Hand-over from the customer visit: floor-washing robot

The customer builds floor-care appliances for a large household brand and faces price talks every year. They want a battery robot that washes hard floors by itself: it wets and scrubs the floor, then takes the dirty water up again. The brand's present supplier offers only damp wiping, and buyers complain that it spreads the dirt.

What they need:
- 20,000 a year. Our factory cost should be about 85 euros, with 3% off each year after that.
- At least 100 m² on one fill and one charge.
- 500 ml of clean water, and room for at least 400 ml of dirty water, kept apart.
- Two hours' running from a 14.4 V lithium-ion battery, as in their other cleaners. Rated power is 40 W. The householder must be able to change the battery with a screwdriver.
- It goes under furniture with 100 mm of clearance and turns on the spot in a 400 mm passage.
- No more than 4 kg empty. One hand carries it full, and one hand lifts the water out for emptying.
- It must notice furniture before it pushes with 7 N, and must stop at stairs.
- It charges in the brand's existing cradle, standing nose down. Two contacts, 67 mm apart and about 45 mm behind the nose, press on the underside and give 19 V, 1 A. People will forget to empty it first, and it must not leak.
- Indoor use, with detergent, grit and hair. EN 60335-1 and EN 60335-2-2 apply.

We would build it as we build our other small appliances: our own moulding shop, toolroom and assembly line, with regular suppliers for die castings, pressings, turned parts, extrusions, wire goods, rubber, foam converting, motors, battery packs and circuit boards.

# The design

**What the brief comes down to**

- Water: 500 ml over 100 m² is 5 ml/m², or 4.2 ml/min over two hours.
- Weight: 3.3 kg dry plus 0.5 kg clean and 0.45 kg dirty water is 4.25 kg, so the handle carries 42 N.
- Energy: 40 W for two hours would take 80 Wh.
- Drag: I allow 2.9 N at the scrubber and 1.6 N at the squeegee, 4.5 N in all.

**Picking the water up again**

1. *A driven roller, not a pad.* A 250 x 100 x 5 mm pad has a volume of 125 ml, so it can't hold 400 ml of dirty water. A 42 mm microfibre roller, 225 mm long, throws water and dirt back to a squeegee. An edge of its chamber stands 2 mm deep in the free pile and wrings it just ahead of the squeegee.
2. *Suction, not a second pump.* Dirty water carries hair, which a small pump would have to pass. Air lifts it up a riser that ends 72 mm above the floor. A standing column needs 72 mm x 9.81 = 0.7 kPa, and the bought blower gives 3.5 kPa.
3. *Twelve jets ahead of the roller.* A twin peristaltic pump feeds two spray bars in short bursts. The jets are 0.5 mm across, and 0.6 mm for the longer slanting one of each bar.

**Fitting it under 100 mm**

4. *A rounded square, 330 mm wide and 90 mm high.* A plain 330 mm square sweeps 467 mm across its corners and fails the 400 mm passage. With 129 mm corner arcs this body sweeps 355 mm about its drive axle, rubber strip included.
5. *Gyroscope and wheel encoders, not a laser turret.* Any turret taller than 10 mm breaks the height limit, and it costs more.
6. *One tank with two compartments over the rear half.* The roller's chamber ends at 45 mm and the tank's floor lies at 48 mm. Two separate tanks would need 5.8 mm more wall and gap along 376 mm of boundary, at most 27 mm high: about 40 ml, in a tank whose dirty side already holds less than the clean fill.
7. *Squeegee and rear casters on the tank.* The same moulding then sets the blade's height above the floor, and the squeegee comes to the sink with the tank.

**Moving on a wet floor**

8. *Wheels on sprung arms.* Each arm swings about its own motor, so the motor stays in place and its cable only twists. The spring pulls with 18 N at 27 mm above the pivot; the axle is 54 mm away, so 18 x 27 / 54 = 9 N presses each wheel down. At a wet friction of 0.5 the pair pulls 9 N against 4.5 N of drag with the roller stopped; when it turns, the roller pushes the robot forward.
9. *Three spur stages.* 40/12 x 48/12 x 54/12 = 60:1. The brushed motor's 4,500 rpm becomes 75 rpm, or 0.26 m/s on a 66 mm tyre. Torque is 2.5 mN m x 60 x 0.73 = 0.11 N m against 0.075 needed. A single worm stage at 40% efficiency gives 0.06 and fails. The driver limits a blocked wheel to about 0.4 N m.
10. *Two 685 bearings per axle.* The tyre's middle overhangs the near bearing by 9.1 mm, and the bearings are 13.5 mm apart. Half the full weight, 21 N, puts 35 N on the near one, far below its static rating of over 200 N.
11. *Roller drive.* 42/12 x 34/16 = 7.44:1 turns 8,200 rpm into 1,100. The motor's 12 mN m gives 0.07 N m before the lip seal, against an estimated 0.06 for the floor's drag alone. It isn't shown that the rest turns the seal and the wringing edge: measure both, and fit a stronger motor if need be.

**Touching furniture, seeing stairs**

12. *A floating bumper on two springs.* Each has 0.23 N/mm. A straight push starts it at 3.6 N and reaches 5.2 N at the full 3.5 mm. Two slotted optical switches report it.
13. *Three cliff sensors in the bumper's zone.* The middle one looks down 34 mm ahead of the trailing front caster's contact, which leaves 0.13 s to stop.

**Two hours from four cells**

14. *14.4 V x 4 Ah = 57.6 Wh, so the average must stay below 28.8 W.* The blower is turned down to about 12 W; the roller takes 0.8 A, or 11.5 W. Keeping 40 W throughout would need eight cells, since 14.4 V takes them in fours. The price aim speaks against that.

**Standing on its nose with water inside**

15. *A float and a flap.* A 20 mm ball shuts the air outlet of the dirty compartment when that is overfull or tipped back. Nose down, the outlet is at the top, and a rubber flap closes the riser. A spring-loaded valve closes the clean outlet once the tank is lifted; in the cradle it stays open, and the pump's pinched tubes hold the water.
16. *Port gaskets.* They are 4 mm foam in seats 2.5 mm deep, squeezed by 38% with the tank hard down and by 28% when it rides up 0.4 mm to its latch.

**Making**

- Chassis: moulded in ABS V0, since it surrounds battery and wiring. Its wells open downward and have 0.6° of draft or more. The jets are drilled in a jig: they run across the mould's pull and are nine to twelve diameters long.
- Frame, covers, hatches, bumper, duct, spray bars and squeegee holder: moulded ABS with thin ribs and bosses.
- Gear cases and lids: PA6-GF30, stiff enough to hold shaft distances. Gears alternate between acetal and PA6, so that unlike plastics mesh.
- Tank and deck in PC, lid in PC-ABS: moulded with flat rims and infrared-welded.
- Window in acrylic; tyre in TPE moulded over a PA6 hub; blade and tank plugs in silicone; buffer strip in EPDM.
- Gaskets, key seals, flap and filter: die-cut from sheet.
- Axles turned from stainless 303; caster stems cold-headed; charging pads stamped from brass and nickel-plated; roller tube sawn from aluminium; springs wound.
- Bought: motors, blower, pump, battery, bearings, sensors, switches, pile sleeve, hoses, pins and screws.

**Assembly and service**

1. Build both wheel modules and the roller drive on the bench.
2. Fit main switch, battery contact, front and middle casters, wheel modules and covers to the chassis; then drop switches, wheel springs, spray bars and charging pads.
3. Add blower, duct and roller drive, then the pump on its hatch, and the hoses.
4. Fit sensors and main board. Every lead plugs into that board; leads cross under the tank bay, and the hoses have loops.
5. Screw the top cover with its keys to the frame, and both to the chassis.
6. Fit lip, springs and bumper, then roller and battery.
7. Build the tank separately: valve and float, deck weld, latch and handle, lid weld, plugs, casters and squeegee. Press it in.

Two screws open the battery hatch. The roller snaps out, and caster wheels pull out for cleaning.

**Check against the brief**

- Height under 100 mm: met, 90 mm with the handle folded.
- Turning in 400 mm: met, 355 mm.
- Empty mass 4 kg: met by calculation, 3.3 kg.
- Clean water 500 ml: estimated 515 ml, to be tested.
- Dirty water 400 ml: estimated 450 ml at the full-level probes, to be tested. It is less than the clean fill, so a very wet run may stop early.
- 100 m²: to be tested. Speed x width x time gives about 420 m² before overlap and turns.
- Rated 40 W: 2.7 A x 14.4 V = 39 W at full work, to be tested.
- Two hours: to be tested, and only with the blower turned down. At 40 W the battery lasts 1.4 hours. Open until the customer accepts the lower power; otherwise pack and bay must grow to eight cells.
- Noticing furniture below 7 N: met by calculation for a slow straight push, 5.2 N at most; corner hits to be tested. At full speed the springs take up only 15 of the robot's 144 mJ, so the knock itself is harder. To mend that, the sensors behind the window must first slow the robot to 0.08 m/s, or the bumper needs more travel.
- Stairs: to be tested. No sensor looks down behind, so the robot may reverse only over floor that it has just crossed.
- Cradle: pads at 67 mm centres, 44.5 mm behind the body's front: met. The 19 V lies above a full pack's 16.8 V; charging is to be tested. Leak-tightness nose down: to be tested.
- One-hand carrying and emptying: handle and latch are provided; to be tested with a full tank.
- Battery change with a screwdriver: met.
- EN 60335: to be tested.
- Detergent, grit and hair: to be tested, above all on the tank's welds, since detergent can crack PC, and at the roller's ends.
- Cost: not costed. Parts and tools must be priced before release, against 85 euros and the yearly 3%. Brushed motors, four cells, moulded gears and no turret serve it.

Weak spots: the roller's end cheeks run 3 mm above the floor, which limits the door strips it can cross. The tank is welded, so its float can be rinsed through the rear hatch but not replaced.

design.py (build123d, millimetres) builds the pieces and their assembly, and ends with product, the parts list, where each made piece names the folder of its shop programs. Its other words: bodies: what moves as one, the first standing still; joins: how the copies of a body hold; joints: a tree, each at 0 in the pose drawn; after: joints that move first; stops: copies that meet at the end of a range; couples: gears, screws, belts and cables; followers: pushed along until they touch; rolls: how it runs on the floor; springs: their two ends; cables: drawn only; order: each copy with the way it comes from, and how far; show: about six seconds of the product at work; along: threaded on before the wire is fixed; bends: pressed aside as the other moves; limbs: a latch, tab or flap that bends as part of its piece; yearly: how many are made in a year; spec: the ratings, loads, sizes and flows of such a product; drives: what moves each axis; tools: tool points with their payload. Part 1 of 4:

FILE: design.py
"""Floor-washing robot. X forward, Y left, Z up; of each pair, copy 1 is on the right."""

from functools import cache
from math import acos, asin, atan2, cos, degrees, hypot, pi, radians, sin, sqrt, tan

from build123d import *


# ---------------------------------------------------------------- sizes
SIDES = (-1, 1)
WALL, PLATE, THIN, RIB, DRAFT = 3, 2.4, 2, 1.6, 0.6
SHUT = 3  # the lean of a window's edge where the halves of the mould shut on each other
SMALL_COVE, COVE, WALL_COVE, LARGE_COVE = 0.8, 1, 1.2, 1.5  # inside corners of mouldings have a radius of about half the wall
PILOT, CLEAR, BOSS = 2.05, 2.9, 5.6  # for 2.6 thread-forming screws
SMALL_PILOT, SMALL_CLEAR, SMALL_BOSS = 1.75, 2.5, 4.8  # for 2.2 thread-forming screws

# Outline: four flat arcs joined by four corner arcs. An inset is measured inward from it.
HALF, SIDE_R, CORNER_AT = 165, 300, 33
CORNER_R = SIDE_R - hypot(SIDE_R - HALF + CORNER_AT, CORNER_AT)
BELLY, RIM, SEAM, TOP = 10, 21, 30, 90
FLAT_INSET, WAIST, COVER_INSET = 32, 20, 19
REAR, FIN_END = -106.6, -116
SHOULDER, SHOULDER_LEAN, SHOULDER_Y = 5.5, 0.185, 145.5
BULKHEAD, BULKHEAD_TOP, WALL_TOP = 18.5, 78, 85
FLOOR = BELLY + WALL
CEILING = TOP - WALL

# Tank bay
SUMP, SHELF, ARCH = 48, 60, 76
SUMP_Y, ARCH_FOOT, ARCH_START, STEP_X, STEP_Y, STEP_CORNER = 92, -33, -14, -34, 50, 4

# Underside
BATTERY_HATCH, BATTERY_BAY, BAY_TOP = (21, 106, -66, -15), (24, 103, -63, -18), 57
BATTERY_SCREWS = [(33, -15), (93, -15)]
HATCH_CORNER, HATCH_BULGE = 6, (3.3, 20)  # height and radius of the bulge between the screws
BAY_KEY = (-52, 3, 3.2)  # place, width and reach of the rib that the pack's keyway clears
HATCH_TONGUE, BAY_HOLE = (50, 77, -68.3, -64.5), (26.5, 34.5, -34, -22)
PUMP_HATCH, PUMP_OPENING = (-30, 10, -27, 27), (-27, -0.5, -24, 24)
PUMP_HATCH_SCREWS = [(5.3, s * 22.3) for s in SIDES]
WHEEL_COVER_X, WHEEL_COVER_Y = (31, 79), 69
WHEEL_COVER_SCREWS = [(36, 74), (73, 74)]
HATCH_SEAT, LEDGE_TOP = BELLY + 1.9, BELLY + 4.4
GATE_ROOM = (0.7, 3.2)  # depth and half width of the room that a seat leaves for the vestige of a hatch's gate
PAD_AT, PAD_SIZE, PAD_FRAME, PAD_SHEET = (120.5, 33.5), (21, 16), (27, 21), 0.4
PAD_BACK = (24.4, 14)
HATCH_GATES = [(BATTERY_HATCH[0], -42.4), (PUMP_HATCH[0], 0), *[(WHEEL_COVER_X[0], s * 83.8) for s in SIDES]]  # on their rear edges
GRILLE_AT, GRILLE_RADII, GRILLE_ANGLES = (38, 54), [55 + 3.7 * k for k in range(9)], [10.7 * k for k in range(4)]
SWITCH_AT, SWITCH_PANEL = (-43, -144), 23
NOSE_POCKET, NOSE_HEADING, NOSE_ROOF = (130, -57.5), -18, 24
FRAME_TOWERS, FRAME_TOWER_TOP = [(-10, s * 153) for s in SIDES], 52
COVER_TOWERS, COVER_TOWER_TOP = [(85, s * 116) for s in SIDES], 66
BAY_SCREWS, BAY_SEAT = [(-85, -110), (-85, 72)], 55
FLOOR_RIBS = [(-46, 30, -78, -78), (-46, 22, -44, -44), (12, 98, 2, 2), (-25, -25, -96, -28), (5, 5, -96, -28), (60, 60, -15, 12), (92, 92, -104, -66)]

# Bumper
BUMPER_SEAM, BUMPER_END, BUMPER_LEAN, BUMPER_RIM, BUMPER_TRAVEL = 31, 13, 0.16, 15, 3.5
LIP_EDGE, LIP_LOW, LIP_HIGH, LIP_TOWER_TOP = 15.5, 17.5, 22, 70
LIP_SCREWS = [(x, s * y) for x, y in ((24, 156), (90, 139.5), (151.5, 56)) for s in SIDES]
WINDOW_Z, STRIP_Z, WINDOW_END = (47, 76), (33.5, 46.5), 22.5
LENS_X, LENS_Z = (38, 60), (55, 66)
GUIDE_PINS, GUIDE_D, BUMPER_FLOAT = [(55, s * 146.6) for s in SIDES], 4.4, 2.4
UP_STOPS = [(151, s * 40) for s in SIDES]
BUMPER_SPRING_X, BUMPER_SPRING_Y = (145.4, 158.6), 25
BUMPER_SWITCH_HEADING = 28
BUMPER_FORK, DROP_FORK = (10, 5.8, 12.3), (5, 8.5, 9)  # optical switches: the slot's gap and depth, and the screw's distance from it
CLIFF_ANGLES, CLIFF_INSET, CLIFF_TAB = (-50, 0, 50), 16.3, 14.5
WALL_SENSOR_INSET, WALL_SENSOR_HEADING, WALL_SENSOR_Z, WALL_SENSOR_TAB = 22.6, -80.5, 64.2, (-0.6, -12)

# Wheel module; heights inside a gearbox are measured from the motor's face
WHEEL_D, TYRE_W, LUG, LUGS, AXLE_X = 66, 16, 2.5, 16, -1
CASE_Y, PIVOT_Z, WHEEL_DROP, WELL_TOP = 116.6, 40, 13, 57.6
WHEEL_STAGES = [(0.7, 54, 12), (0.6, 48, 12), (0.5, 40, 12)]  # module, wheel, pinion; from the axle
WHEEL_SHAFTS = [sum(m * (a + b) / 2 for m, a, b in WHEEL_STAGES[:k]) for k in range(4)]
ARM = WHEEL_SHAFTS[-1]
ARM_ANGLE = degrees(asin((PIVOT_Z - WHEEL_D / 2) / ARM))
DROP_ANGLE = degrees(asin((PIVOT_Z - WHEEL_D / 2 + WHEEL_DROP) / ARM)) - ARM_ANGLE
LIFT_ANGLE = 2.4
PIVOT_X = AXLE_X + ARM * cos(radians(ARM_ANGLE))
SLEEVE_D, SLEEVE_L, WHEEL_MOTOR_D, WHEEL_MOTOR_L, WHEEL_MOTOR_HOLES = 29, 27, 24.4, 30.8, 17
CASE_FLOOR, CASE_RIM, DOME, LID_TOP = 2.6, 8.4, 12.9, 19.6
BEARINGS_AT, AXLE_D, AXLE_FLAT, AXLE_ENDS, AXLE_HEAD, FLAT_END = (-2, 11.5), 5, 2, (-12, 17.5), 6.6, 9
BEARING_FLOAT = 0.4
AXLE_TAP, AXLE_TAP_DEPTH, AXLE_DRILL, AXLE_DRILL_DEPTH, HUB_WEB = 2.5, 8, 2.05, 10, -13.8
WHEEL_CASE_SCREWS = [(42, -13), (42, 13), (-21.2, 12.2)]
SHIFT, BACKLASH = 0.3, 0.12  # in modules
IDLER_HUB, IDLER_SHOULDER, GATE_SINK = 1.6, 3.1, 0.6  # from the pin; the gate's vestige stands on the shoulder, sunk below the thrust face
WHEEL_IDLER_ENDS, WHEEL_IDLER_PIN = (CASE_FLOOR + 0.1, DOME - 0.1), 2
SPRING_EYE, SPRING_POST, SPRING_Y, SPRING_Z = (ARM + 5, 27), -9, 126.2, 67.3
DROP_SWITCH = (64, 63.2)  # the arm's lug leaves the beam only in the last third of the wheel's drop
SLEEVE_SEATS = ((28.5, 78.2), (28.9, CASE_Y - 22.4))  # bore and inner end; each runs 0.22 clear of the tapered sleeve
LEAD_SLOT = (PIVOT_X - 6, PIVOT_X + 6, 79.2, 85.2)  # passes the motor's plug

# Roller, its drive and the squeegee
ROLLER_X, ROLLER_D, ROLLER_Y, TUBE_D, TUBE_WALL = -85, 42, (-120, 104.6), 24, 2
ROLLER_Z, FLOOR_PRESS = ROLLER_D / 2, 0.2
HOOD_R, HOOD_Y = ROLLER_D / 2 + 1, (-131, 108.1)
CHEEK_LOW, CHEEK_TOE, CHEEK_SLOPE, CHEEK_WALL, TUB_Y = 3, -76, 30, 1.5, 131.4
SCRAPER_X, CHIMNEY_TOP = ROLLER_X - 17.7, 48  # the scraper's edge stands 2 deep in the free pile
HOOD_TOP = ROLLER_Z + HOOD_R + THIN
DRIVE_Y, DRIVE_ANGLE, DRIVE_RIM = 110.6, 33.5, 13.9
ROLLER_STAGES = [(0.8, 34, 16), (0.7, 42, 12)]
ROLLER_SHAFTS = [sum(m * (a + b) / 2 for m, a, b in ROLLER_STAGES[:k]) for k in range(3)]
ROLLER_IDLER_ENDS, ROLLER_IDLER_PIN = (CASE_FLOOR + 0.1, DRIVE_RIM - 0.1), 3
ROLLER_MOTOR_D, ROLLER_MOTOR_L, ROLLER_MOTOR_HOLES = 27.7, 47, 16
DRIVE_CASE_SCREWS = [(3, -17.8), (34, -16.4), (34, 16.4)]
DRIVE_FEET, DRIVE_GASKET_T, DRIVE_GASKET_GAP = [(-88, 90, 51), (-58, 131.5, 24)], 4, 2.7
DOG_AF, CAP_ARM, CAP_ARM_Y = 14, 9, (-121, -126)
SQUEEGEE_X, SQUEEGEE_Y, SQUEEGEE_Z, BLADE_Y = (-121.6, -108.8), 127, 12, 115
SQUEEGEE_SCREWS = [(-112.2, s * y) for y in (36, 72, 108) for s in SIDES]
NOTCH_W, NOTCH_H, NOTCH_PITCH = 6, 3, 18  # of the front lip
BLADE_ROOT, BLADE_SLOPE = -115.6, 12  # the flange is clamped up to here; behind it the holder falls away
BLADE_HINGE, BLADE_DIP = BLADE_ROOT - 1.6, 14  # a cushion presses the rear lip down, by 1.4 more in a hollow; over a ridge the lip folds back
CUSHION_T, CUSHION_W, CUSHION_SEAT = 5, 3, SQUEEGEE_Z + 3.2
SPRAY_X, SPRAY_Y, SPRAY_PITCH, SPRAY_INLET = -57, (-77, 68), 72, 24
GALLERY_X, GALLERY_END, GALLERY_W = -0.4, 52, 2  # from a bar's middle, toward the robot's
JET_D, JET_PITCH, JET_Z = 0.5, 18, 12
LAST_JET_D, LAST_JET_ANGLE = 0.6, 47  # longer, and so wider

# Casters
CASTER_X, CASTER_D, CASTER_WHEEL, CASTER_TRAIL, CASTER_ROOF = 119.5, 42, 24, 5, 35
SMALL_CASTERS, SMALL_WHEEL, SMALL_TRAIL, SMALL_ROOF = [(-48.5, 0), (-138, -79), (-138, 79)], 12, 2, 22.8
STEM_D, STEM_L, STEM_HEAD, STEM_FREE = 3, 18, (4.5, 1.2), 7.7
STEM_PLAY = 0.4  # a stem bottoms in its hole, and leaves its fork this much
CASTER_RIM_GAP, SMALL_RIM_GAP = 1.4, 0.6  # under the socket's roof; the load tilts a cup on its stem
STEM_DEPTH = STEM_L - STEM_FREE - STEM_PLAY
CASTER_PIN, SMALL_PIN, PIN_BARB = (3, 30), (2, 14), 2.2

# Tank
TANK_FRONT, TANK_CORNER, TANK_LOW, TANK_GAP, TANK_LIFT, DECK = 18, -4, 22, 0.6, 95, 78.4
DECK_TOP, LID_UNDER = DECK + 2.6, TOP - 2.8
TANK_WALL, WELD_GAP = 3.6, 0.5  # the gap a side round deck and lid, whose flat faces are infrared-welded
NOZZLE_X, NOZZLE_Y, RISER_Y, RISER_TOP, DIVIDER_Y = (-120.5, -115), 112, 16, 72, 88.9
FLAP, FLAP_T, FLAP_ROOT, FLAP_PINS = (-123.2, -109.9, -18.5, 18.5), 0.5, -114.9, [(-111.8, s * 9) for s in SIDES]
AIR_PORT, AIR_BORE, VALVE_AT, VENT_AT = (-8, 58), 24, (-10, -56), (-60, -36)
FLOAT_AT, FLOAT_D, FLOAT_Z, FLOAT_SEAT = (-145, 52), 20, 55, 16  # the seat is a 90 degree cone
FLOAT_LIFT = round(DECK + FLOAT_SEAT / 2 - FLOAT_D / sqrt(2) - FLOAT_Z, 2)
AIR_WAY, AIR_WAY_W = [FLOAT_AT, (-100, 95), (-27, 95), (AIR_PORT[0] - 3, AIR_PORT[1])], 21  # between deck and lid, round the handle
FULL_LEVEL = 70  # the probes are wetted at 450 ml
BARB = (VALVE_AT[0] + 3.3, VALVE_AT[1])
PORT_SEAT, PORT_UNDER = SUMP - 2.5, SUMP - 5  # the bay's floor at the two ports
PORT_GASKET, VALVE_GASKET, BLOWER_GASKET = (AIR_BORE + 6, AIR_BORE, 4), (15.6, 9.6, 4), (AIR_BORE + 8, AIR_BORE, 3)  # outside, inside, sheet
FILL_AT, PLUG_BORE, PLUG_SQUEEZE, PLUG_FLAP = (-72, -56), 20, 0.2, (28, 14)  # reach and width of the lifting flap
DRAIN_X, DRAIN, DRAIN_SEAT = -158.5, (-32, 32, 27, 63), 2.4  # the rinsing hatch in the rear wall
PROBES, PROBE_L = [(-58, -102), (-58, -112)], 12
VALVE_LIFT, VALVE_SEAT = 1.5, 53
HANDLE_END, HANDLE_BACK, HANDLE_Y, HANDLE_W, HANDLE_R = -41, -107, 78, 21, 4.2
HANDLE_X, HANDLE_Z, HANDLE_PIN = HANDLE_END - HANDLE_R, 85.6, 5
LATCH_WINDOW, LATCH_TRAVEL, BOLT_Y, BOLT_W, BOLT_TIP = (-22, 5, -18.5, 18.5), 4, 49, 14, 21.6
LATCH_SPRING_X, LATCH_SPRING_Z = (-44, -24), 84.4
BOLT_TOP, BOLT_RAMP = CEILING - 0.3, 3.7  # the ramp is 5 high: 53 degrees, well over twice the angle of friction
LATCH_BAR, LATCH_TAIL, LATCH_RAILS = (6, 12.4), (-76, -71.6), (8.5, 11.5)
CATCH_POST, CATCH_TOP, CATCH_X, CATCH_DEPTH = (-70, -56, -6.4, 6.4), LID_UNDER - 0.3, -66.8, 2.5  # the bay's hooked post, which holds the tank's rear down

# Keys, and what lies under the covers
POWER_KEY, KEY_PANEL, MODE_KEYS, KEY_D = (51, 71, -17.5, 17.5), (101, 131, -37, 37), [(116, s * 20) for s in SIDES], 17
LAMPS, LAMP_D = [(128.2, y) for y in (-20, 0, 20)], 2.4
KEYS = [(61, 0), *MODE_KEYS]
KEY_TRAVEL, KEY_FLOAT, BOARD_T = 0.3, 0.3, 1.6
KEY_FLANGE = CEILING - KEY_FLOAT
KEY_WELLS, KEY_RIM, KEY_RIM_Z = [(49, 73, -19.5, 19.5, 4), (105.5, 130.5, -30.5, 30.5, 7)], 2.4, 85.3
KEY_FLANGE_T, KEY_STEM, KEY_SEAL_T, KEY_SEAL_GRIP = 1, 2.6, 1, 0.3
KEY_BOARD, KEY_BOARD_Z, KEY_BOARD_SCREWS = (50, 132, -30, 30), 78.4, [(x, s * y) for x, y in ((56, 25.5), (98.5, 9)) for s in SIDES]
MAIN_BOARD, MAIN_BOARD_Z, MAIN_BOARD_SCREWS = (34, 112, -72, 66), 65, [(x, y) for x in (44, 97) for y in (-42, 36)]
EYE_INSETS, EYE_SPAN, EYE_ANGLES, EYE_BOARD_Z, EYE_SCREW_ANGLES = (24, 38), 42, (-34, -17, 0, 17, 34), 66, (-25.5, 25.5)
COVER_SCREWS = [(27, s * 30) for s in SIDES]
BLOWER_D, BLOWER_Z, BLOWER_OUTLET, BLOWER_SEAT = 62, (16, 41), (27, 47, 35), 22
BLOWER_TOP, MOUNT_T, MOUNT_SQUEEZED, BLOWER_EAR = PORT_UNDER - 0.7 * BLOWER_GASKET[2], 2, 1.7, 2
BLOWER_POST = BLOWER_SEAT + 2 * MOUNT_SQUEEZED + BLOWER_EAR
BLOWER_SCREWS = [(AIR_PORT[0] + 36 * cos(radians(a)), AIR_PORT[1] + 36 * sin(radians(a))) for a in (50, 130, 215)]
DUCT_X, DUCT_TOP, DUCT_SCREWS, SPEAKER_AT = 26, 42, [(40, 19), (82, 19), (86, 103)], (107, 74)
KERB, DUCT_GASKET_T, DUCT_INLET = 16.5, 3, (28.5, 45.5, 23, 33.5)
DUCT_FOOT, OUTLET_X = KERB + 0.7 * DUCT_GASKET_T, DUCT_X - 0.7 * DUCT_GASKET_T
LANE = SUMP - 6.5  # leads pass under the tank bay at this height
LEAD_POSTS = [(12, -52, 0, LANE), (-15, -80, 90, LANE), (19, 11.2, 90, LANE + 2.2)]  # x, y, heading, height of the leads
PUMP_X, PUMP_Z, PUMP_SCREWS = -17, 23.2, [(-4, s * 11) for s in SIDES]
HOSE_D, HOSE_BORE, SPIGOT_D, SPIGOT_BORE, SPIGOT_L = 4, 2.5, 3.1, 1.2, 7


# ---------------------------------------------------------------- sketches and drafted features
def strokes(points, closed=True):
    """Lines through (x, y) corners; (x, y, r) rounds that corner."""
    spots, corners = [Vector(p[0], p[1]) for p in points], []
    for k, p in enumerate(points):
        here = spots[k]
        if len(p) < 3 or not p[2]:
            corners.append([here])
            continue
        back, on = (spots[k - 1] - here).normalized(), (spots[(k + 1) % len(spots)] - here).normalized()
        half = acos(back.dot(on)) / 2
        run = p[2] / tan(half)
        corners.append([here + back * run, here + (back + on).normalized() * (p[2] / sin(half) - p[2]), here + on * run])
    edges = []
    for corner, after in zip(corners, corners[1:] + corners[:closed]):
        if len(corner) == 3:
            edges.append(Edge.make_three_point_arc(*corner))
        if (after[0] - corner[-1]).length > 1e-6:
            edges.append(Edge.make_line(corner[-1], after[0]))
    return edges


def poly(*points):
    return Face(Wire(strokes(points)))


def rect(x0, x1, y0, y1, r=0, grow=0):
    (x0, x1), (y0, y1), r = sorted((x0, x1)), sorted((y0, y1)), r and r + grow
    return poly((x0 - grow, y0 - grow, r), (x1 + grow, y0 - grow, r), (x1 + grow, y1 + grow, r), (x0 - grow, y1 + grow, r))


def disc(d, x=0, y=0):
    return Face(Wire.make_circle(d / 2, Plane((x, y, 0))))


def polar(r, angle, x=0, y=0):
    return x + r * cos(radians(angle)), y + r * sin(radians(angle))


def stroke(a, b, width):
    """A slot with round ends from a to b."""
    return Pos(*a) * Rot(0, 0, degrees(atan2(b[1] - a[1], b[0] - a[0]))) * lobes((0, width / 2), (hypot(b[0] - a[0], b[1] - a[1]), width / 2))


def lobes(*circles):
    """The taut outline round circles (x, radius) that stand in a row along X."""
    turns = [degrees(acos((a[1] - b[1]) / (b[0] - a[0]))) for a, b in zip(circles, circles[1:])]
    edges = []
    for (x, r), a0, a1 in zip(circles, [180, *turns], [*turns, 0]):
        spans = [(a1, 360 - a1)] if a0 == 180 else [(-a0, a0)] if a1 == 0 else [(a1, a0), (-a0, -a1)]
        edges += [Edge.make_circle(r, Plane((x, 0, 0)), *span) for span in spans]
    edges += [Edge.make_line(polar(a[1], s * t, a[0]), polar(b[1], s * t, b[0])) for a, b, t in zip(circles, circles[1:], turns) for s in SIDES]
    return Face(Wire(edges))


def rise(face, z0, z1, draft=DRAFT):
    """A prism that has the sketch's size at z0 and narrows toward z1; a negative draft widens it."""
    solid = Solid.extrude(Pos(0, 0, z0) * face.faces()[0], (0, 0, z1 - z0))
    flanks = [f for f in solid.faces() if f.bounding_box().size.Z > 1e-3]
    return solid.draft(flanks, Plane((0, 0, z0), z_dir=(0, 0, z1 - z0)), draft) if draft else solid


def block(x0, x1, y0, y1, z0, z1):
    return rise(rect(x0, x1, y0, y1), z0, z1, 0)


def across(face, y0, y1):
    """A side view (x, z), drawn out from y0 to y1."""
    return Solid.extrude(Pos(0, y0, 0) * Rot(90, 0, 0) * face.faces()[0], (0, y1 - y0, 0))


def along(face, x0, x1):
    """A front view (y, z), drawn out from x0 to x1."""
    return Solid.extrude(Plane.YZ.offset(x0).location * face.faces()[0], (x1 - x0, 0, 0))


def turned(*points, at=(0, 0)):
    """A half section (r, z), revolved about an upright axis."""
    return Pos(*at) * Solid.revolve(Rot(90, 0, 0) * poly(*points), 360, Axis.Z)


def peg(d, z0, z1, at=(0, 0), draft=DRAFT):
    """A round boss of diameter d at z0, narrowing toward z1."""
    return turned((0, z0), (d / 2, z0), (d / 2 - abs(z1 - z0) * tan(radians(draft)), z1), (0, z1), at=at)


def boss(d, z0, z1, at=(0, 0), r=COVE, draft=DRAFT):
    """A round boss of diameter d at its tip z1, which stands on a face at z0 with a round root."""
    root, sunk = d / 2 + abs(z1 - z0) * tan(radians(draft)), z0 - (0.3 if z1 > z0 else -0.3)
    return turned((0, sunk), (root + r + 0.1, sunk), (root + r + 0.1, z0), (root, z0, r), (d / 2, z1), (0, z1), at=at)


def bore(d, z0, z1, at=(0, 0), lead=0):
    """A straight hole, with a lead-in chamfer at z0."""
    way = 1 if z1 > z0 else -1
    mouth = [(d / 2 + lead, z0), (d / 2, z0 + way * lead)] if lead else [(d / 2, z0)]
    return turned((0, z0), *mouth, (d / 2, z1), (0, z1), at=at)


def pilot(d, z0, z1, at):
    """A cored hole for a thread-forming screw: it has a lead-in at z0 and narrows toward z1."""
    way = 1 if z1 > z0 else -1
    return turned((0, z0), (d / 2 + 0.3, z0), (d / 2, z0 + 0.3 * way), (d / 2 - lean(abs(z1 - z0)), z1), (0, z1), at=at)


def sharp_edges(solid):
    """Each edge at which two faces meet at an angle, and the two faces' normals there."""
    normals = {}
    for face in solid.faces():
        for edge in face.edges():
            normals.setdefault(edge, []).append(face.normal_at(edge @ 0.5))
    return {edge: pair for edge, pair in normals.items() if len(pair) == 2 and pair[0].get_angle(pair[1]) > 40}


def inside_corners(shape, where=lambda p: True):
    solid = shape.solids()[0]
    return ShapeList(e for e, (a, b) in sharp_edges(solid).items() if where(e @ 0.5) and solid.is_inside(e @ 0.5 + (a - b).normalized() * 0.05))


def rounded(shape, r, where):
    """A solid with those sharp edges rounded whose middles lie there. Cut from a piece, it leaves round inside corners."""
    solid = shape.solids()[0]
    return solid.fillet(r, [e for e in sharp_edges(solid) if where(e @ 0.5)])


def eased(shape, z, r=COVE):
    """A solid with its edges at height z rounded."""
    return rounded(shape, r, lambda p: abs(p.Z - z) < 1e-3)


def coved(shape, r=COVE):
    """A solid with all its inside corners rounded."""
    return shape.solids()[0].fillet(r, inside_corners(shape))


def footed(shape, z, r=COVE, way=1, pad=None):
    """A wall, box or rib with a round root where it rises from a floor at height z, or hangs from a ceiling (way -1). The root stands on a pad that is sunk in the floor."""
    box = shape.bounding_box()
    joined = (shape + rise(pad or rect(box.min.X, box.max.X, box.min.Y, box.max.Y, grow=r + 0.2), z, z - 0.3 * way, 0)).solids()[0]
    return joined.fillet(r, inside_corners(joined, lambda p: abs(p.Z - z) < 1e-3))


def softened(face, outer, inner):
    """A sketch whose outside corners are rounded with one radius, and its inside corners with another."""
    return Face(face.outer_wire().offset_2d(-outer).offset_2d(outer + inner).offset_2d(-inner))


def cut(*tools):
    add(list(tools), mode=Mode.SUBTRACT)


def keep(tool):
    add(tool, mode=Mode.INTERSECT)


def common(first, *others):
    """What the solids share."""
    for other in others:
        first = Compound(first.solids()) & other
    return Compound(first.solids())


def both(shape):
    return [shape, shape.mirror(Plane.XZ)]


def lean(height):
    return height * tan(radians(DRAFT))


# ---------------------------------------------------------------- the body's outline
def outline_arcs():
    """Centre, radius, first and last angle of each of the eight arcs."""
    turn = degrees(atan2(CORNER_AT, SIDE_R - HALF + CORNER_AT))
    for quarter in range(0, 360, 90):
        yield polar(HALF - SIDE_R, quarter), SIDE_R, quarter - turn, quarter + turn
        yield polar(CORNER_AT * sqrt(2), quarter + 45), CORNER_R, quarter + turn, quarter + 90 - turn


def plan(inset):
    return Face(Wire([Edge.make_circle(r - inset, Plane((*centre, 0)), a0, a1) for centre, r, a0, a1 in outline_arcs()]))


def swept(edges):
    """The faces that a profile (inset, z) sweeps round the outline."""
    faces = []
    for centre, r, a0, a1 in outline_arcs():
        inward = Vector(polar(-1, a0))
        section = Plane(polar(r, a0, *centre), x_dir=inward, z_dir=inward.cross(Vector(0, 0, 1))).location
        faces += [Face.revolve(section * e, a1 - a0, Axis((*centre, 0), (0, 0, 1))) for e in edges]
    return faces


@cache
def hull(*rows):
    """A solid whose side runs through rows (inset, z) or (inset, z, radius), from the bottom up."""
    caps = [Pos(0, 0, z) * plan(inset) for inset, z in (rows[0], rows[-1])]
    return Solid(Shell(swept(strokes(rows, closed=False)) + caps))


@cache
def band(*rows):
    """A ring round the outline with the closed profile (inset, z)."""
    return Solid(Shell(swept(strokes(rows))))


def on_outline(inset, heading):
    """The point where the outline faces that way."""
    centre, r = next((c, r) for c, r, a0, a1 in outline_arcs() if (heading - a0) % 360 <= a1 - a0)
    return polar(r - inset, heading, *centre)


def at_bearing(inset, bearing):
    """The point of the outline that lies that way from the middle, and the way that it faces."""
    low, high = bearing - 30, bearing + 30
    for _ in range(30):
        x, y = on_outline(inset, heading := (low + high) / 2)
        low, high = (heading, high) if degrees(atan2(y, x)) < bearing else (low, heading)
    return round(x, 2), round(y, 2), round(heading, 2)


def belly(depth=0, top=SEAM):
    """The dished underside, or the surface that lies depth inside it."""
    return hull((60, BELLY + depth), (FLAT_INSET + 0.18 * depth, BELLY + depth, 30 - depth), (1.6 + 0.76 * depth, RIM + 0.78 * depth, max(LARGE_COVE, 3 - depth)), (depth, SEAM), *([(depth, top)] if top > SEAM else []))


def skin(depth=0, z0=SEAM, z1=TOP):
    """The upright side, which narrows toward the top."""
    return hull((depth + lean(z0 - SEAM), z0), (depth + lean(z1 - SEAM), z1))


# ---------------------------------------------------------------- chassis
def waist(depth):
    """The chassis seen from above: full width behind the shoulders, set in behind the bumper."""
    face = ((plan(WAIST + depth) + rect(-200, SHOULDER - depth, -200, 200)) - rect(-210, REAR + depth, -210, 210)).faces()[0]
    return face.fillet_2d(7 + depth, [v for v in face.vertices() if abs(v.X - SHOULDER + depth) < 0.01 and abs(v.Y) < HALF])


def tunnel(x, z, r):
    """Side view of a round roof on two drafted walls."""
    top = Edge.make_three_point_arc(polar(r, 1, x, z), (x, z + r), polar(r, 179, x, z))
    foot = r + (z + 5) * tan(radians(1))
    return Face(Wire([top, *strokes([polar(r, 179, x, z), (x - foot, -5), (x + foot, -5), polar(r, 1, x, z)], closed=False)]))


def hood_end(gap=0):
    """The leaning plane of the chamber's open left end, or one that lies a gap further left. Z points into the chamber."""
    return Location((0, HOOD_Y[1] + gap, 0), (90 + SHUT, 0, 0))


def past_hood(gap=0):
    return hood_end(gap) * block(-140, -30, -10, 70, 0, -50)


def hood(grow=0):
    """The roller's chamber."""
    return common(across(tunnel(ROLLER_X, ROLLER_Z, HOOD_R + grow), -140, 140), rise(rect(-130, -40, HOOD_Y[0] - grow - lean(ROLLER_Z), 120), 0, 50)) - past_hood()


def cheek(d=0):
    """Side view of the cheeks at the roller's ends, d inside them."""
    low, toe = CHEEK_LOW + d, CHEEK_TOE - d * tan(radians(CHEEK_SLOPE / 2))
    rear = REAR + WALL + 0.2 - CHEEK_WALL + d if d else REAR
    return poly((rear, SEAM), (rear + lean(SEAM - low), low, 4 - d), (toe, low, 14 - d), (toe + (SEAM - low) / tan(radians(CHEEK_SLOPE)), SEAM))


def tub(d=0):
    """The left cheek, which closes the tray under the roller's gearbox; with a depth, the room in it."""
    seen_from_above = rect(-130, -61.6 if d else -50, HOOD_Y[1] - 3, TUB_Y + CHEEK_WALL - d)
    return common(across(cheek(d), 100, 140), rise(seen_from_above, SEAM, 0), past_hood())


@cache
def wheel_well(grow=0):
    """The left wheel's well: arch for the tyre, box for the gear case, tunnel for the motor. Grown, it is the outside of their walls."""
    arch = common(across(tunnel(0, 34.5, 35.8 + grow), 90, 125), rise(rect(-45, 45, 97.8 - grow, CASE_Y + 2 + grow), 0, 80))
    box = across(poly((-28 - grow, 0), (71 + grow, 0), (70.3 + grow, WELL_TOP + grow), (-20 - grow / 2, WELL_TOP + grow), (-27.4 - grow, 50 + grow / 2)), 100, 160)
    inset = WAIST + 2.5 - grow
    box = common(box, rise(rect(-40, 80, CASE_Y - 0.9 - grow, 150), 0, 70), hull((inset, 0), (inset + lean(70), 70)))
    motor = lambda d, y: common(across(tunnel(PIVOT_X, PIVOT_Z, d / 2 + grow), 70, 125), rise(rect(30, 75, y - grow, 121), 0, 60))
    inner, outer = SLEEVE_SEATS
    if grow:
        return coved(arch.fuse(box, motor(outer[0], inner[1])))
    return motor(*outer).fuse(*[rounded(room, COVE, lambda p: p.Z > 1) for room in (arch, box, motor(*inner))])


def battery_hatch_outline(grow=0):
    (x0, x1, y0, y1), (high, r) = BATTERY_HATCH, HATCH_BULGE
    plate = poly((x0 - grow, y0 - grow, 1.5 + grow), (x1 + grow, y0 - grow, 1.5 + grow), (x1 + grow, y1 + grow, HATCH_CORNER + grow), (x0 - grow, y1 + grow, HATCH_CORNER + grow))
    return plate.fuse(disc(2 * (r + grow), (x0 + x1) / 2, y1 + high - r), *[disc(8.6 + 2 * grow, *at) for at in BATTERY_SCREWS])


def pump_hatch_outline(grow=0):
    return rect(*PUMP_HATCH, r=1.5, grow=grow)


def wheel_cover_outline(grow=0):
    return rect(*WHEEL_COVER_X, WHEEL_COVER_Y, 160, 1.5, grow)


def grille_slots():
    slots = []
    for r in GRILLE_RADII:
        half = r * radians(4.1)
        slots += [Pos(*GRILLE_AT) * Rot(0, 0, a) * rise(rect(r - 1.2, r + 1.2, -half, half, 0.6), BELLY - 1, FLOOR + 5, 1) for a in GRILLE_ANGLES]
    return slots


def tongue_pocket():
    """Room for the battery hatch's tongue: a recess from below, and an open pocket over the rim that it lies on."""
    x0, x1, y0, _ = HATCH_TONGUE
    rim, seat = BATTERY_HATCH[2] - 0.3, BELLY + THIN
    side = lambda y, z: poly((rim, seat), (y, seat), (y, z), (rim + (z - seat) * tan(radians(SHUT)), z))
    return [along(side(y, z), x0 - 0.4, x1 + 0.4) for y, z in ((BATTERY_BAY[2] + 1, LEDGE_TOP + 0.3), (y0 - 0.3, LEDGE_TOP + 2))]


def outline_place(inset, bearing, z=0):
    """X points outward, Y along the outline."""
    x, y, heading = at_bearing(inset, bearing)
    return Location((x, y, z), (0, 0, heading))


def cliff_place(heading):
    return Location((*on_outline(CLIFF_INSET, heading), SEAM), (0, 0, heading))


def spot(place, *point):
    """Where a point of a placed piece lies."""
    return tuple((place * Pos(*point)).position)


def arm_place(side, swing=0):
    """A wheel's gearbox: X from the axle to the motor, Z outward."""
    x, z = polar(1, ARM_ANGLE + swing)
    return Plane((PIVOT_X - ARM * x, side * CASE_Y, PIVOT_Z - ARM * z), x_dir=(x, 0, z), z_dir=(0, side, 0)).location


def lug_stop():
    """Where the hanging arm's lug meets the end of its slot."""
    (x0, _, z0), (x1, _, z1) = (spot(arm_place(-1, DROP_ANGLE), *p, 0) for p in LUG_BACK)
    return x0 + (x1 - x0) * (WELL_TOP - z0) / (z1 - z0)


LUG_BACK = [(ARM - 8, 10), (ARM + 0.5, 31)]


def switch_tab(fork):
    return 3, fork[2]


def guide_window():
    """The guide pin rests in its point, and is free to go back and to either side."""
    r, back = GUIDE_D / 2 + 0.05, BUMPER_TRAVEL + 0.2
    side = [(-BUMPER_FLOAT, BUMPER_FLOAT + r * sqrt(2)), (-back - r, 2 * BUMPER_FLOAT - back + r * tan(radians(22.5)))]
    return poly((r * sqrt(2), 0, r), *[(x, s * y, r) for s in (1, -1) for x, y in side[::s]])


def jets():
    """Where each jet leaves its gallery, the way that it is drilled, seen from above, and its bore; the last of each bar slants past the middle caster."""
    row = [(JET_PITCH * (k - 1.5), 0, JET_D) for k in range(5)] + [(GALLERY_END, LAST_JET_ANGLE, LAST_JET_D)]
    return [((SPRAY_X + GALLERY_X, y - s * far), 180 + s * angle, d) for y, s in zip(SPRAY_Y, SIDES) for far, angle, d in row]


def jet_length(heading):
    """From the gallery's middle to just inside the roller's chamber."""
    return (ROLLER_X + HOOD_R - 0.3 - SPRAY_X - GALLERY_X) / cos(radians(heading))


def duct_outline(d):
    """The exhaust duct seen from above, d inside it."""
    y = BLOWER_OUTLET[0] - 2.8 + d
    sides = poly((DUCT_X + d, y), (100 - 0.8 * d, y), (104.5 - 0.8 * d, 45 + d), (150, 45 + d), (150, 141.4 - 1.25 * d), (79.5 + d, 88.5 - d / 2), (79.5 + d, 60 - d), (DUCT_X + d, 60 - d))
    return (sides & plan(WAIST + 4.8 + d)).face()


def chimney(grow=0):
    """Round the slots that the roller cap's arms snap through."""
    return rect(ROLLER_X - CAP_ARM - 1.8, ROLLER_X + CAP_ARM + 1.8, CAP_ARM_Y[0] + 1.4, CAP_ARM_Y[1] - 1.4, 0.6, grow)


WALL_NOTCHES = [(a, 9, 55) for a in EYE_ANGLES] + [(-48.5, 3, 55), (48.5, 3, 55)]  # bearing, half width, floor
WALL_SENSOR = Location((*on_outline(WALL_SENSOR_INSET, WALL_SENSOR_HEADING), WALL_SENSOR_Z), (0, 0, WALL_SENSOR_HEADING))
WALL_SENSOR_SCREW = spot(WALL_SENSOR, *WALL_SENSOR_TAB, 0)[:2]
BUMPER_SWITCHES = [Location((*on_outline(WAIST - 0.7, s * BUMPER_SWITCH_HEADING), SEAM + 1), (0, 0, s * BUMPER_SWITCH_HEADING)) * Rot(90 + 90 * s, 0, 0) for s in SIDES]
EYE_SCREWS = [at_bearing(sum(EYE_INSETS) / 2, a)[:2] for a in EYE_SCREW_ANGLES]
CHASSIS_STEMS = [((CASTER_X, 0), CASTER_ROOF), (SMALL_CASTERS[0], SMALL_ROOF)]
HATCH_SCREWS = BATTERY_SCREWS + PUMP_HATCH_SCREWS + [(x, s * y) for s in SIDES for x, y in WHEEL_COVER_SCREWS]
SPRAY_SCREWS = [(SPRAY_X, y + s * SPRAY_PITCH / 2) for y in SPRAY_Y for s in SIDES]
CLIFF_SCREWS = [spot(cliff_place(a), 0, CLIFF_TAB, 0)[:2] for a in CLIFF_ANGLES]
BUMPER_SWITCH_SCREWS = [spot(place, *switch_tab(BUMPER_FORK), 0)[:2] for place in BUMPER_SWITCHES]
DROP_SWITCHES = [Location((DROP_SWITCH[0], s * SPRING_Y, DROP_SWITCH[1]), (90 - 90 * s, 0, 180)) for s in SIDES]
DROP_SWITCH_SCREWS = [spot(place, *switch_tab(DROP_FORK), 0)[:2] for place in DROP_SWITCHES]


def roller_room():
    """The chamber, which is open behind. Its rear edge reaches into the pile and wrings it out ahead of the squeegee."""
    scraper = rise(rect(REAR - 5, SCRAPER_X, ROLLER_Y[0], ROLLER_Y[1]), SEAM, 50, -DRAFT)
    return [rounded(hood(), COVE, lambda p: p.Y < HOOD_Y[0] + 1 and p.Z > 1) - scraper, rise(rect(-125, ROLLER_X, HOOD_Y[0] + 3, 120), SEAM, 0, -SHUT) - past_hood(-THIN)]


def nose_pocket(grow=0):
    return rise(stroke(NOSE_POCKET, polar(20, NOSE_HEADING, *NOSE_POCKET), 15 + 2 * grow), BELLY - 1, NOSE_ROOF + grow)


def pockets():
    """The wells, sockets and screw towers that open downward."""
    key_rib = rect(BATTERY_BAY[0] - 1, BATTERY_BAY[0] + BAY_KEY[2], BAY_KEY[0] - BAY_KEY[1] / 2, BAY_KEY[0] + BAY_KEY[1] / 2)
    return [
        *both(wheel_well()),
        eased(rise(rect(*BATTERY_BAY, r=2), BELLY, BAY_TOP), BAY_TOP) - rise(key_rib, BELLY, BAY_TOP + 1, -DRAFT),
        eased(peg(CASTER_D, BELLY - 1, CASTER_ROOF, (CASTER_X, 0)), CASTER_ROOF),
        eased(peg(24, BELLY - 1, SMALL_ROOF, SMALL_CASTERS[0]), SMALL_ROOF),
        nose_pocket(),
        Pos(*SWITCH_AT) * rise(rect(-14.2, 14.2, -13.2, 13.2, 3), BELLY, SWITCH_PANEL, 11),
        *[peg(6.8, BELLY - 1, FRAME_TOWER_TOP - THIN, at) for at in FRAME_TOWERS],
        *[peg(7, BELLY - 1, COVER_TOWER_TOP - THIN, at) for at in COVER_TOWERS],
    ]


def screw_seats():
    return [peg(8.9, BELLY - 1, HATCH_SEAT + 1.6, at) for at in HATCH_SCREWS]


def centred(size, r, grow=0):
    return rect(-size[0] / 2, size[0] / 2, -size[1] / 2, size[1] / 2, r, grow)


def at_pads(*shapes):
    return [Pos(PAD_AT[0], s * PAD_AT[1]) * shape for s in SIDES for shape in shapes]

@cache
def make_undrilled_chassis():
    inside, within_wall = belly(WALL / 2, TOP), hull((WAIST + 1, 0), (WAIST + 1, SEAM))
    ahead = BULKHEAD + 3.6
    with BuildPart() as chassis:
        # Tray, with the tall wall behind the bumper
        add(common(belly(), rise(waist(0), SEAM, 0)))
        cut(rounded(common(belly(WALL), rise(waist(WALL + 0.2), SEAM, 0)), WALL_COVE, lambda p: p.Z < SEAM - 0.1))
        wall = band((WAIST, SEAM), (WAIST + lean(WALL_TOP - SEAM), WALL_TOP), (WAIST + WALL - lean(WALL_TOP - SEAM), WALL_TOP), (WAIST + WALL, SEAM))
        add(common(wall, rise(rect(ahead, 200, -200, 200), SEAM, TOP)))
        add(both(common(belly() - belly(WALL), rise(rect(FIN_END, REAR + 1, SQUEEGEE_Y + 0.8, 150), SEAM, 0))))

        # Roofs and walls of what opens downward
        shells = [
            common(footed(hood(THIN), FLOOR) - past_hood(), rise(rect(REAR, 0, -150, 150), SEAM, 50) + rise(rect(REAR, 0, -150, 150), SEAM, 0)),
            rise(chimney(RIB), CHIMNEY_TOP, 38, -DRAFT) - rise(chimney(), CHIMNEY_TOP, 38),
            *both(footed(wheel_well(2.2), FLOOR)),
            *both(common(footed(wheel_well(2.2), LEDGE_TOP), rise(wheel_cover_outline(THIN - 0.5), LEDGE_TOP - 0.2, LEDGE_TOP + COVE + 0.1), block(0, HALF, 0, CASE_Y, 0, SEAM))),
            footed(rise(rect(*BATTERY_BAY, r=2, grow=THIN), BELLY, BAY_TOP + 2.2), LEDGE_TOP, pad=rect(*BATTERY_BAY, r=2, grow=THIN + COVE + 0.2)),
            *[rise(outline(THIN), BELLY, LEDGE_TOP, 0) for outline in (battery_hatch_outline, pump_hatch_outline)],
            *both(common(belly() - belly(LEDGE_TOP - BELLY), rise(wheel_cover_outline(THIN), 0, SEAM), within_wall)),
            footed(peg(CASTER_D + 2 * RIB, BELLY, CASTER_ROOF + PLATE, (CASTER_X, 0)), FLOOR),
            rise(rect(CASTER_X + 15, HALF - WAIST - 1.5, -9.5, 9.5), BELLY, CASTER_ROOF + PLATE),
            peg(6, BELLY, CASTER_ROOF + PLATE, (BATTERY_BAY[1] + 1, BATTERY_BAY[3] + 1)),
            footed(peg(24 + 2 * THIN, BELLY, SMALL_ROOF + PLATE, SMALL_CASTERS[0]), FLOOR),
            common(footed(nose_pocket(THIN), FLOOR), within_wall),
            Pos(*SWITCH_AT) * rise(rect(-16.2, 16.2, -15.2, 15.2, 3), BELLY, SWITCH_PANEL + 1.6, 11),
            *[peg(10.6, BELLY, FRAME_TOWER_TOP, at) for at in FRAME_TOWERS],
            *[peg(10.8, BELLY, COVER_TOWER_TOP, at) for at in COVER_TOWERS],
            *[peg(12, BELLY, HATCH_SEAT + 3.7, at) for at in HATCH_SCREWS],
            *at_pads(rise(centred(PAD_FRAME, 3, 0.8), BELLY, LEDGE_TOP + 1)),
            *[footed(rise(rect(*rib, grow=RIB / 2), FLOOR + 6, BELLY, -DRAFT), FLOOR, SMALL_COVE) for rib in FLOOR_RIBS],
        ]
        add([common(shell, inside) for shell in shells])
        fillet(inside_corners(chassis.part, lambda p: ahead + 2 < p.X < PIVOT_X + 22 and abs(p.Y) > SPRING_Y and p.Z > SEAM + 1), COVE)  # where the wells brace the tall wall
        fillet(inside_corners(chassis.part, lambda p: any(hypot(p.X - x, p.Y - y) < 6 for x, y in FRAME_TOWERS)), COVE)  # roots of the towers that hold the frame

        # Cheeks at the roller's ends
        y = HOOD_Y[0]
        flank = along(poly((y + 0.5, CHEEK_LOW), (y - 1.5, CHEEK_LOW, 1), (y - 3.6, BELLY + 1.5, 3), (y - 3.8, SEAM), (y + 0.5, SEAM)), -120, -50)
        add([shape - belly(WALL / 2) for shape in (tub(), common(across(cheek(), -140, -120), flank))])

        # Bosses, posts for leads and blower, and the slotted posts that the wheel springs hook round
        comb = lambda z: rise(rect(-4.4, 4.4, -0.9, 0.9), z + 1, FLOOR - 1, -DRAFT) - rise(rect(-2.6, 2.6, -3, 3), z - 1.2, z + 2, -DRAFT)
        blower_post = [peg(5.2, BLOWER_POST, FLOOR - 1, draft=-DRAFT), *[Rot(0, 0, a) * rise(rect(-4.5, 4.5, -0.7, 0.7), BLOWER_SEAT, FLOOR - 1, -DRAFT) for a in (0, 90)]]
        post = rise(rect(SPRING_POST - WALL, SPRING_POST, SPRING_Y - 4, SPRING_Y + 4), SPRING_Z + 2.5, WELL_TOP + 1, -DRAFT)
        post -= rise(rect(SPRING_POST - 4, SPRING_POST + 1, SPRING_Y - 0.7, SPRING_Y + 0.7), SPRING_Z - 0.5, SPRING_Z + 3, -8)
        braces = [rise(rect(SPRING_POST - 1, SPRING_POST + 8, SPRING_Y + y - 0.7, SPRING_Y + y + 0.7), SPRING_Z - 4.5, WELL_TOP + 1, -DRAFT) for y in (-2.8, 2.8)]
        add([
            *[peg(BOSS, HATCH_SEAT + 10.4, HATCH_SEAT + 2, at, -DRAFT) for at in HATCH_SCREWS],
            *[boss(7, roof + PLATE, roof + 12, at) for at, roof in CHASSIS_STEMS],
            *[peg(BOSS, BAY_SEAT - THIN, HOOD_TOP - 1, at, -DRAFT) for at in BAY_SCREWS],
            *[peg(BOSS, z, low, (x, y), -DRAFT) for (x, y, z), low in zip(DRIVE_FEET, (HOOD_TOP - 1.5, FLOOR))],
            *[boss(BOSS, BAY_TOP + 2.2, MAIN_BOARD_Z, at) for at in MAIN_BOARD_SCREWS if at[1] < 0],
            *[boss(BOSS, FLOOR, BLOWER_SEAT, at) for at in DUCT_SCREWS],
            *[Pos(*at) * shape for at in BLOWER_SCREWS for shape in blower_post],
            *[Location((x, y, 0), (0, 0, heading)) * comb(z) for x, y, heading, z in LEAD_POSTS],
            *[peg(SMALL_BOSS, DROP_SWITCH[1] - 1, WELL_TOP + 1, at, -DRAFT) for at in DROP_SWITCH_SCREWS],
            *[piece for shape in (post, *braces) for piece in both(shape)],
        ])

        # Outside the wall: bumper guides, sensor lugs, spring spigots and the pads that take a knock
        outside = band((6.8, 20), (WAIST + 1, 20), (WAIST + 1, 40), (6.8, 40))
        plates = [rect(x - 9, x + 9, y - 12, y + 12, 3) for x, y in GUIDE_PINS] + [rect(x - 14, x + 8, y - 6, y + 6) for x, y in UP_STOPS]
        ears = [common(rise(plate, SEAM, SEAM - PLATE), outside) for plate in plates]
        for x, y in CLIFF_SCREWS + BUMPER_SWITCH_SCREWS:
            web = Pos(x, y) * Rot(0, 0, at_bearing(WAIST, degrees(atan2(y, x)))[2]) * rise(rect(-8, 0, -1, 1), SEAM, SEAM - 6)
            ears += [peg(SMALL_BOSS, SEAM, SEAM - 6.5, (x, y)), common(web, outside)]
        x = BUMPER_SPRING_X[0]
        spigot = turned((0, x - 2.8), (3, x - 2.8), (3, x), (2, x), (1.5, x + 2.4), (0, x + 2.4))
        stop = common(rise(rect(HALF - WAIST - 3, HALF, BUMPER_SPRING_Y - 6, BUMPER_SPRING_Y + 6), SEAM, LIP_LOW - 1), Pos(-BUMPER_TRAVEL, 0) * hull((LIP_EDGE + lean(20), 0), (LIP_EDGE - lean(20), 40)), belly())
        add(ears + both(stop) + [Pos(0, s * BUMPER_SPRING_Y, SEAM) * Rot(0, 90, 0) * spigot for s in SIDES])

        # Chambers, wells and sockets; seats of the hatches, pads and grille
        cut(*roller_room(), tub(CHEEK_WALL), bore(1.6, 0, BELLY, (ROLLER_X, TUB_Y - 6)))  # the tub's weep hole
        cut(*pockets(), rise(rect(*PUMP_OPENING, r=2), BELLY, 20), Pos(*SWITCH_AT) * block(-9.6, 9.6, -6.45, 6.45, BELLY, SEAM))  # 19.2 x 12.9 cut-out of a standard rocker switch
        fillet(inside_corners(chassis.part, lambda p: abs(p.X - BATTERY_BAY[0]) < 1 and abs(p.Y - BAY_KEY[0]) < BAY_KEY[1] and SEAM < p.Z < BAY_TOP - 5), SMALL_COVE)
        fillet(inside_corners(chassis.part, lambda p: abs(p.Z - NOSE_ROOF) < 1e-3 and hypot(p.X - NOSE_POCKET[0], p.Y - NOSE_POCKET[1]) < 12), COVE)
        cut(
            *[rise(outline(0.3), BELLY - 1, BELLY + THIN, 0) for outline in (battery_hatch_outline, pump_hatch_outline)],
            *both(common(rise(wheel_cover_outline(0.3), 0, 20, 0) - belly(THIN), hull((WAIST - 2, 0), (WAIST - 2, 20)))),
            *[block(x - GATE_ROOM[0], x, y - GATE_ROOM[1], y + GATE_ROOM[1], BELLY - 1, BELLY + THIN) for x, y in HATCH_GATES],
            *tongue_pocket(),
            *screw_seats(),
            *at_pads(rise(centred(PAD_FRAME, 3, 0.25), BELLY - 1, BELLY + THIN), rise(centred(PAD_BACK, 1, 0.2), BELLY, 20, 0)),
            *grille_slots(),
        )
        add(common(rise(duct_outline(-1), KERB, BELLY, -DRAFT) - rise(duct_outline(THIN + 1), KERB, BELLY), belly(THIN + 0.4, TOP)))  # level seat of the duct's gasket

        # Windows for the guide pins; slots for the lugs and the roller's cap; notches for sensors and cables
        cut(
            *[Pos(*at) * rise(guide_window(), SEAM - 4, SEAM + 1, 0) for at in GUIDE_PINS],
            *both(block(lug_stop(), PIVOT_X + 11, SPRING_Y - 1.45, SPRING_Y + 1.45, WELL_TOP - 1, WELL_TOP + 2.5)),
            *[block(ROLLER_X + s * (CAP_ARM - 2.5), ROLLER_X + s * (CAP_ARM + 0.1), CAP_ARM_Y[0] + 0.6, CAP_ARM_Y[1] - 0.6, 38, 50) for s in SIDES],
            *both(rise(rect(*LEAD_SLOT, r=1), PIVOT_Z + 10, PIVOT_Z + 20, 0)),
            rise(rect(*BAY_HOLE, r=1), BAY_TOP - 1, BAY_TOP + 4, 0),
            *[outline_place(WAIST, a) * rise(rect(-4.5, 2, -half, half), z, TOP, -2) for a, half, z in WALL_NOTCHES],
            WALL_SENSOR * rise(rect(-3.4 - COVE, 5, -15.2, 9.6), -4.2, 30, -2),
        )
        add(peg(SMALL_BOSS, WALL_SENSOR_Z, WELL_TOP + 1, WALL_SENSOR_SCREW, -DRAFT))

        # Screw and stem holes
        cut(
            *[pilot(PILOT, HATCH_SEAT + 1.6, HATCH_SEAT + 8.8, at) for at in HATCH_SCREWS],
            *[bore(CLEAR, 40, 70, at) for at in FRAME_TOWERS + COVER_TOWERS],
            *[bore(STEM_D - 0.06, roof, roof + STEM_DEPTH, at, 0.3) for at, roof in CHASSIS_STEMS],
            *[pilot(PILOT, BAY_SEAT - THIN, BAY_SEAT - 9, at) for at in BAY_SCREWS],
            *[pilot(PILOT, z, z - 6.4, (x, y)) for x, y, z in DRIVE_FEET],
            *[pilot(PILOT, MAIN_BOARD_Z, BAY_TOP + 1, at) for at in MAIN_BOARD_SCREWS if at[1] < 0],
            *[pilot(PILOT, z, z - 9.5, at) for spots, z in ((BLOWER_SCREWS, BLOWER_POST), (DUCT_SCREWS, BLOWER_SEAT)) for at in spots],
            *[bore(SMALL_PILOT, DROP_SWITCH[1], WELL_TOP - 1, at) for at in DROP_SWITCH_SCREWS],
            *[bore(SMALL_PILOT, SEAM + 1, SEAM - 8, at) for at in CLIFF_SCREWS + BUMPER_SWITCH_SCREWS],
            *[turned((0, BELLY - 1), (2.7, BELLY - 1), (2.7, BELLY + 0.9), (CLEAR / 2, BELLY + 0.9), (CLEAR / 2, FLOOR + 1), (0, FLOOR + 1), at=at) for at in SPRAY_SCREWS],
            pilot(SMALL_PILOT, WALL_SENSOR_Z, WALL_SENSOR_Z - 5.4, WALL_SENSOR_SCREW),
            *[peg(GALLERY_W, FLOOR + 1, JET_Z - 0.7, at) for at, _, _ in jets()],  # sumps of the water jets
        )
    return chassis.part


@cache
def make_chassis():
    """The water jets are drilled through the chamber's front wall, and play on the pile."""
    with BuildPart() as chassis:
        add(make_undrilled_chassis())
        cut(*[Location((*at, JET_Z), (0, 0, heading)) * Rot(0, 90, 0) * bore(d, 0, jet_length(heading) + 0.5) for at, heading, d in jets()])
    return chassis.part


def screw_dimples(screws):
    """Sunk seats for the screws of a hatch."""
    add([bore(8.4, BELLY + 1, HATCH_SEAT + 1.6, at) for at in screws])
    cut(*[turned((0, BELLY - 1), (2.8, BELLY - 1), (2.7, HATCH_SEAT), (CLEAR / 2, HATCH_SEAT), (CLEAR / 2, 20), (0, 20), at=at) for at in screws])


@cache
def make_battery_hatch():
    with BuildPart() as hatch:
        extrude(Pos(0, 0, BELLY) * battery_hatch_outline(), THIN, dir=(0, 0, 1))
        extrude(Pos(0, 0, BELLY + THIN) * rect(*HATCH_TONGUE, r=1), 1.5, dir=(0, 0, 1))
        add([rise(rect(x - 0.6, x + 0.6, BATTERY_BAY[2] + 1, BATTERY_BAY[3] - 1), BELLY + 1, BELLY + 3, 0) for x in (40, 64, 88)])
        screw_dimples(BATTERY_SCREWS)
    return hatch.part


@cache
def make_pump_hatch():
    with BuildPart() as hatch:
        extrude(Pos(0, 0, BELLY) * pump_hatch_outline(), THIN, dir=(0, 0, 1))
        add([peg(SMALL_BOSS, PUMP_Z - 1, BELLY + 1, at, -DRAFT) for at in PUMP_SCREWS])
        add([rise(rect(PUMP_X - 6, PUMP_X + 6, y - 0.7, y + 0.7), BELLY + 1, PUMP_Z - 9.1, 0) for y in (-12, 2)])
        screw_dimples(PUMP_HATCH_SCREWS)
        cut(*[pilot(SMALL_PILOT, PUMP_Z - 1, BELLY + THIN, at) for at in PUMP_SCREWS])
        cut(turned((2, BELLY - 1), (3, BELLY - 1), (3, BELLY + 0.4), (2, BELLY + 0.4), at=(-15, 0)))
    return hatch.part


@cache
def make_left_wheel_cover():
    with BuildPart() as cover:
        add(common(belly() - belly(THIN), rise(wheel_cover_outline(), 0, 20, 0), hull((WAIST + 0.3, 0), (WAIST + 0.3, 20))))
        cut(block(0, 36, 97.8, 160, 0, 20))
        # Saddles that carry the arm's sleeve
        ribs = [rise(rect(PIVOT_X - 0.8, PIVOT_X + 0.8, CASE_Y - SLEEVE_L + 3, CASE_Y - 4), BELLY + 1, PIVOT_Z - 18)]
        for y, (d, _) in zip((CASE_Y - SLEEVE_L + 3, CASE_Y - 4), SLEEVE_SEATS):
            ribs.append(rise(rect(PIVOT_X - 13.4, PIVOT_X + 13.4, y - 1, y + 1), BELLY + 1, PIVOT_Z - 8) - across(disc(d, PIVOT_X, PIVOT_Z), y - 2, y + 2))
        add(footed(coved(ribs[0].fuse(*ribs[1:]), COVE), BELLY + THIN, SMALL_COVE))
        screw_dimples(WHEEL_COVER_SCREWS)
    return cover.part


@cache
def make_right_wheel_cover():
    with BuildPart() as cover:
        add(make_left_wheel_cover())
        mirror(about=Plane.XZ, mode=Mode.REPLACE)
    return cover.part


PAD_FACE, PAD_FLOOR, PAD_FOLD, PAD_LEG_W, PAD_BEND = BELLY + 0.3, 3.4, 2.5, 5, 0.5


def pad_with(leg):
    """A plate with a leg bent up at each end."""
    x, y, t = PAD_SIZE[0] / 2, PAD_SIZE[1] / 2, PAD_SHEET
    with BuildPart() as pad:
        with BuildSketch():
            RectangleRounded(2 * (x - PAD_BEND - t - 0.5), 2 * y, 1.5)
        extrude(amount=t)
        profile = poly((x - 2, 0), (x, 0, PAD_BEND + t), *leg, (x - t, t, PAD_BEND), (x - 2, t))
        add([Rot(0, 0, a) * across(profile, -PAD_LEG_W / 2, PAD_LEG_W / 2) for a in (0, 180)])
    return pad.part


@cache
def make_charging_pad():
    """Its legs are folded over the back of the holder, and the lead is soldered to one."""
    x, z, t = PAD_SIZE[0] / 2, PAD_FLOOR, PAD_SHEET
    return pad_with([(x, z + t, PAD_BEND + t), (x - PAD_FOLD, z + t), (x - PAD_FOLD, z), (x - t, z, PAD_BEND)])


@cache
def make_pad_holder():
    """Bonded into its recess from below, so that the cradle's contact presses it onto its seat."""
    with BuildPart() as holder:
        add([rise(centred(PAD_FRAME, 3), BELLY + THIN, PAD_FACE), rise(centred(PAD_BACK, 1), BELLY + THIN, PAD_FACE + PAD_FLOOR)])
        cut(rise(centred(PAD_SIZE, 1, 0.2), 0, PAD_FACE + PAD_SHEET, 0))
        cut(*[block(s * (PAD_SIZE[0] / 2 - 0.9), s * (PAD_SIZE[0] / 2 + 0.2), -PAD_LEG_W / 2 - 0.15, PAD_LEG_W / 2 + 0.15, 0, 20) for s in SIDES])
    return holder.part


# ---------------------------------------------------------------- frame and top cover
def steps(grow=0, lift=0):
    """What lies under the tank: sump floor, shelves and wheel arches. Its edges are round, so that tank and frame nest."""
    back, r = REAR - grow, STEP_CORNER
    profile = poly((-130, 0), (40, 0), (40, ARCH + lift), (ARCH_START - grow / 4, ARCH + lift, r), (ARCH_FOOT - grow / 4, SHELF + lift, r), (-130, SHELF + lift))
    right = rect(back, 50, -180, -SUMP_Y + grow)
    left = poly((back, STEP_Y - grow), (STEP_X + grow, STEP_Y - grow, r), (STEP_X + grow, SUMP_Y - grow, r), (50, SUMP_Y - grow), (50, 180), (back, 180))
    shelves = [common(rise(side, 0, 85), across(profile, -190, 190)) for side in (right, left)]
    return rounded(rise(rect(back, 50, -180, 180), 0, SUMP + lift).fuse(*shelves), LARGE_COVE, lambda p: p.X < BULKHEAD + 20 and abs(p.Y) < HALF and p.Z > 1)


def shoulders(depth=0):
    """The room for the bumper's ends."""
    x = lambda z: SHOULDER - depth - SHOULDER_LEAN * (z - SEAM)
    return both(common(across(poly((x(20), 20), (60, 20), (60, TOP), (x(TOP), TOP)), 140, 180), rise(rect(-30, 70, SHOULDER_Y - 0.2, 190), ARCH + 5, 10, SHUT)))


def bulkhead(x0, x1, y, z0, z1):
    """A leaning wall across the front of the tank bay."""
    return across(poly((x0 + lean(z0 - SUMP), z0), (x1 + lean(z0 - SUMP), z0), (x1 + lean(z1 - SUMP), z1), (x0 + lean(z1 - SUMP), z1)), -y, y)


@cache
def frame_form():
    """The frame before it is hollowed."""
    with BuildPart() as form:
        add(common(skin(), steps()))
        cut(*shoulders(), bulkhead(BULKHEAD + 2.6, 70, 190, 0, TOP))
        add(common(bulkhead(BULKHEAD, BULKHEAD + 2.6, 150, SEAM, BULKHEAD_TOP), rise(rect(0, 40, -SHOULDER_Y + 1, SHOULDER_Y - 1), SEAM, TOP)))
        fillet(inside_corners(form.part, lambda p: p.X > BULKHEAD - 1 and abs(p.Y) < SHOULDER_Y - 5), COVE)
    return form.part


HOOD_NOTCH_Y, HOOD_NOTCH_TOP = (HOOD_Y[0] - 3, DRIVE_Y + THIN + 0.6), 35  # the rear wall stands over the roller's hood


def catch_core():
    return rise(rect(*CATCH_POST, r=2.4, grow=-1.8), SUMP - WALL - 1, LATCH_SPRING_Z + 0.3)
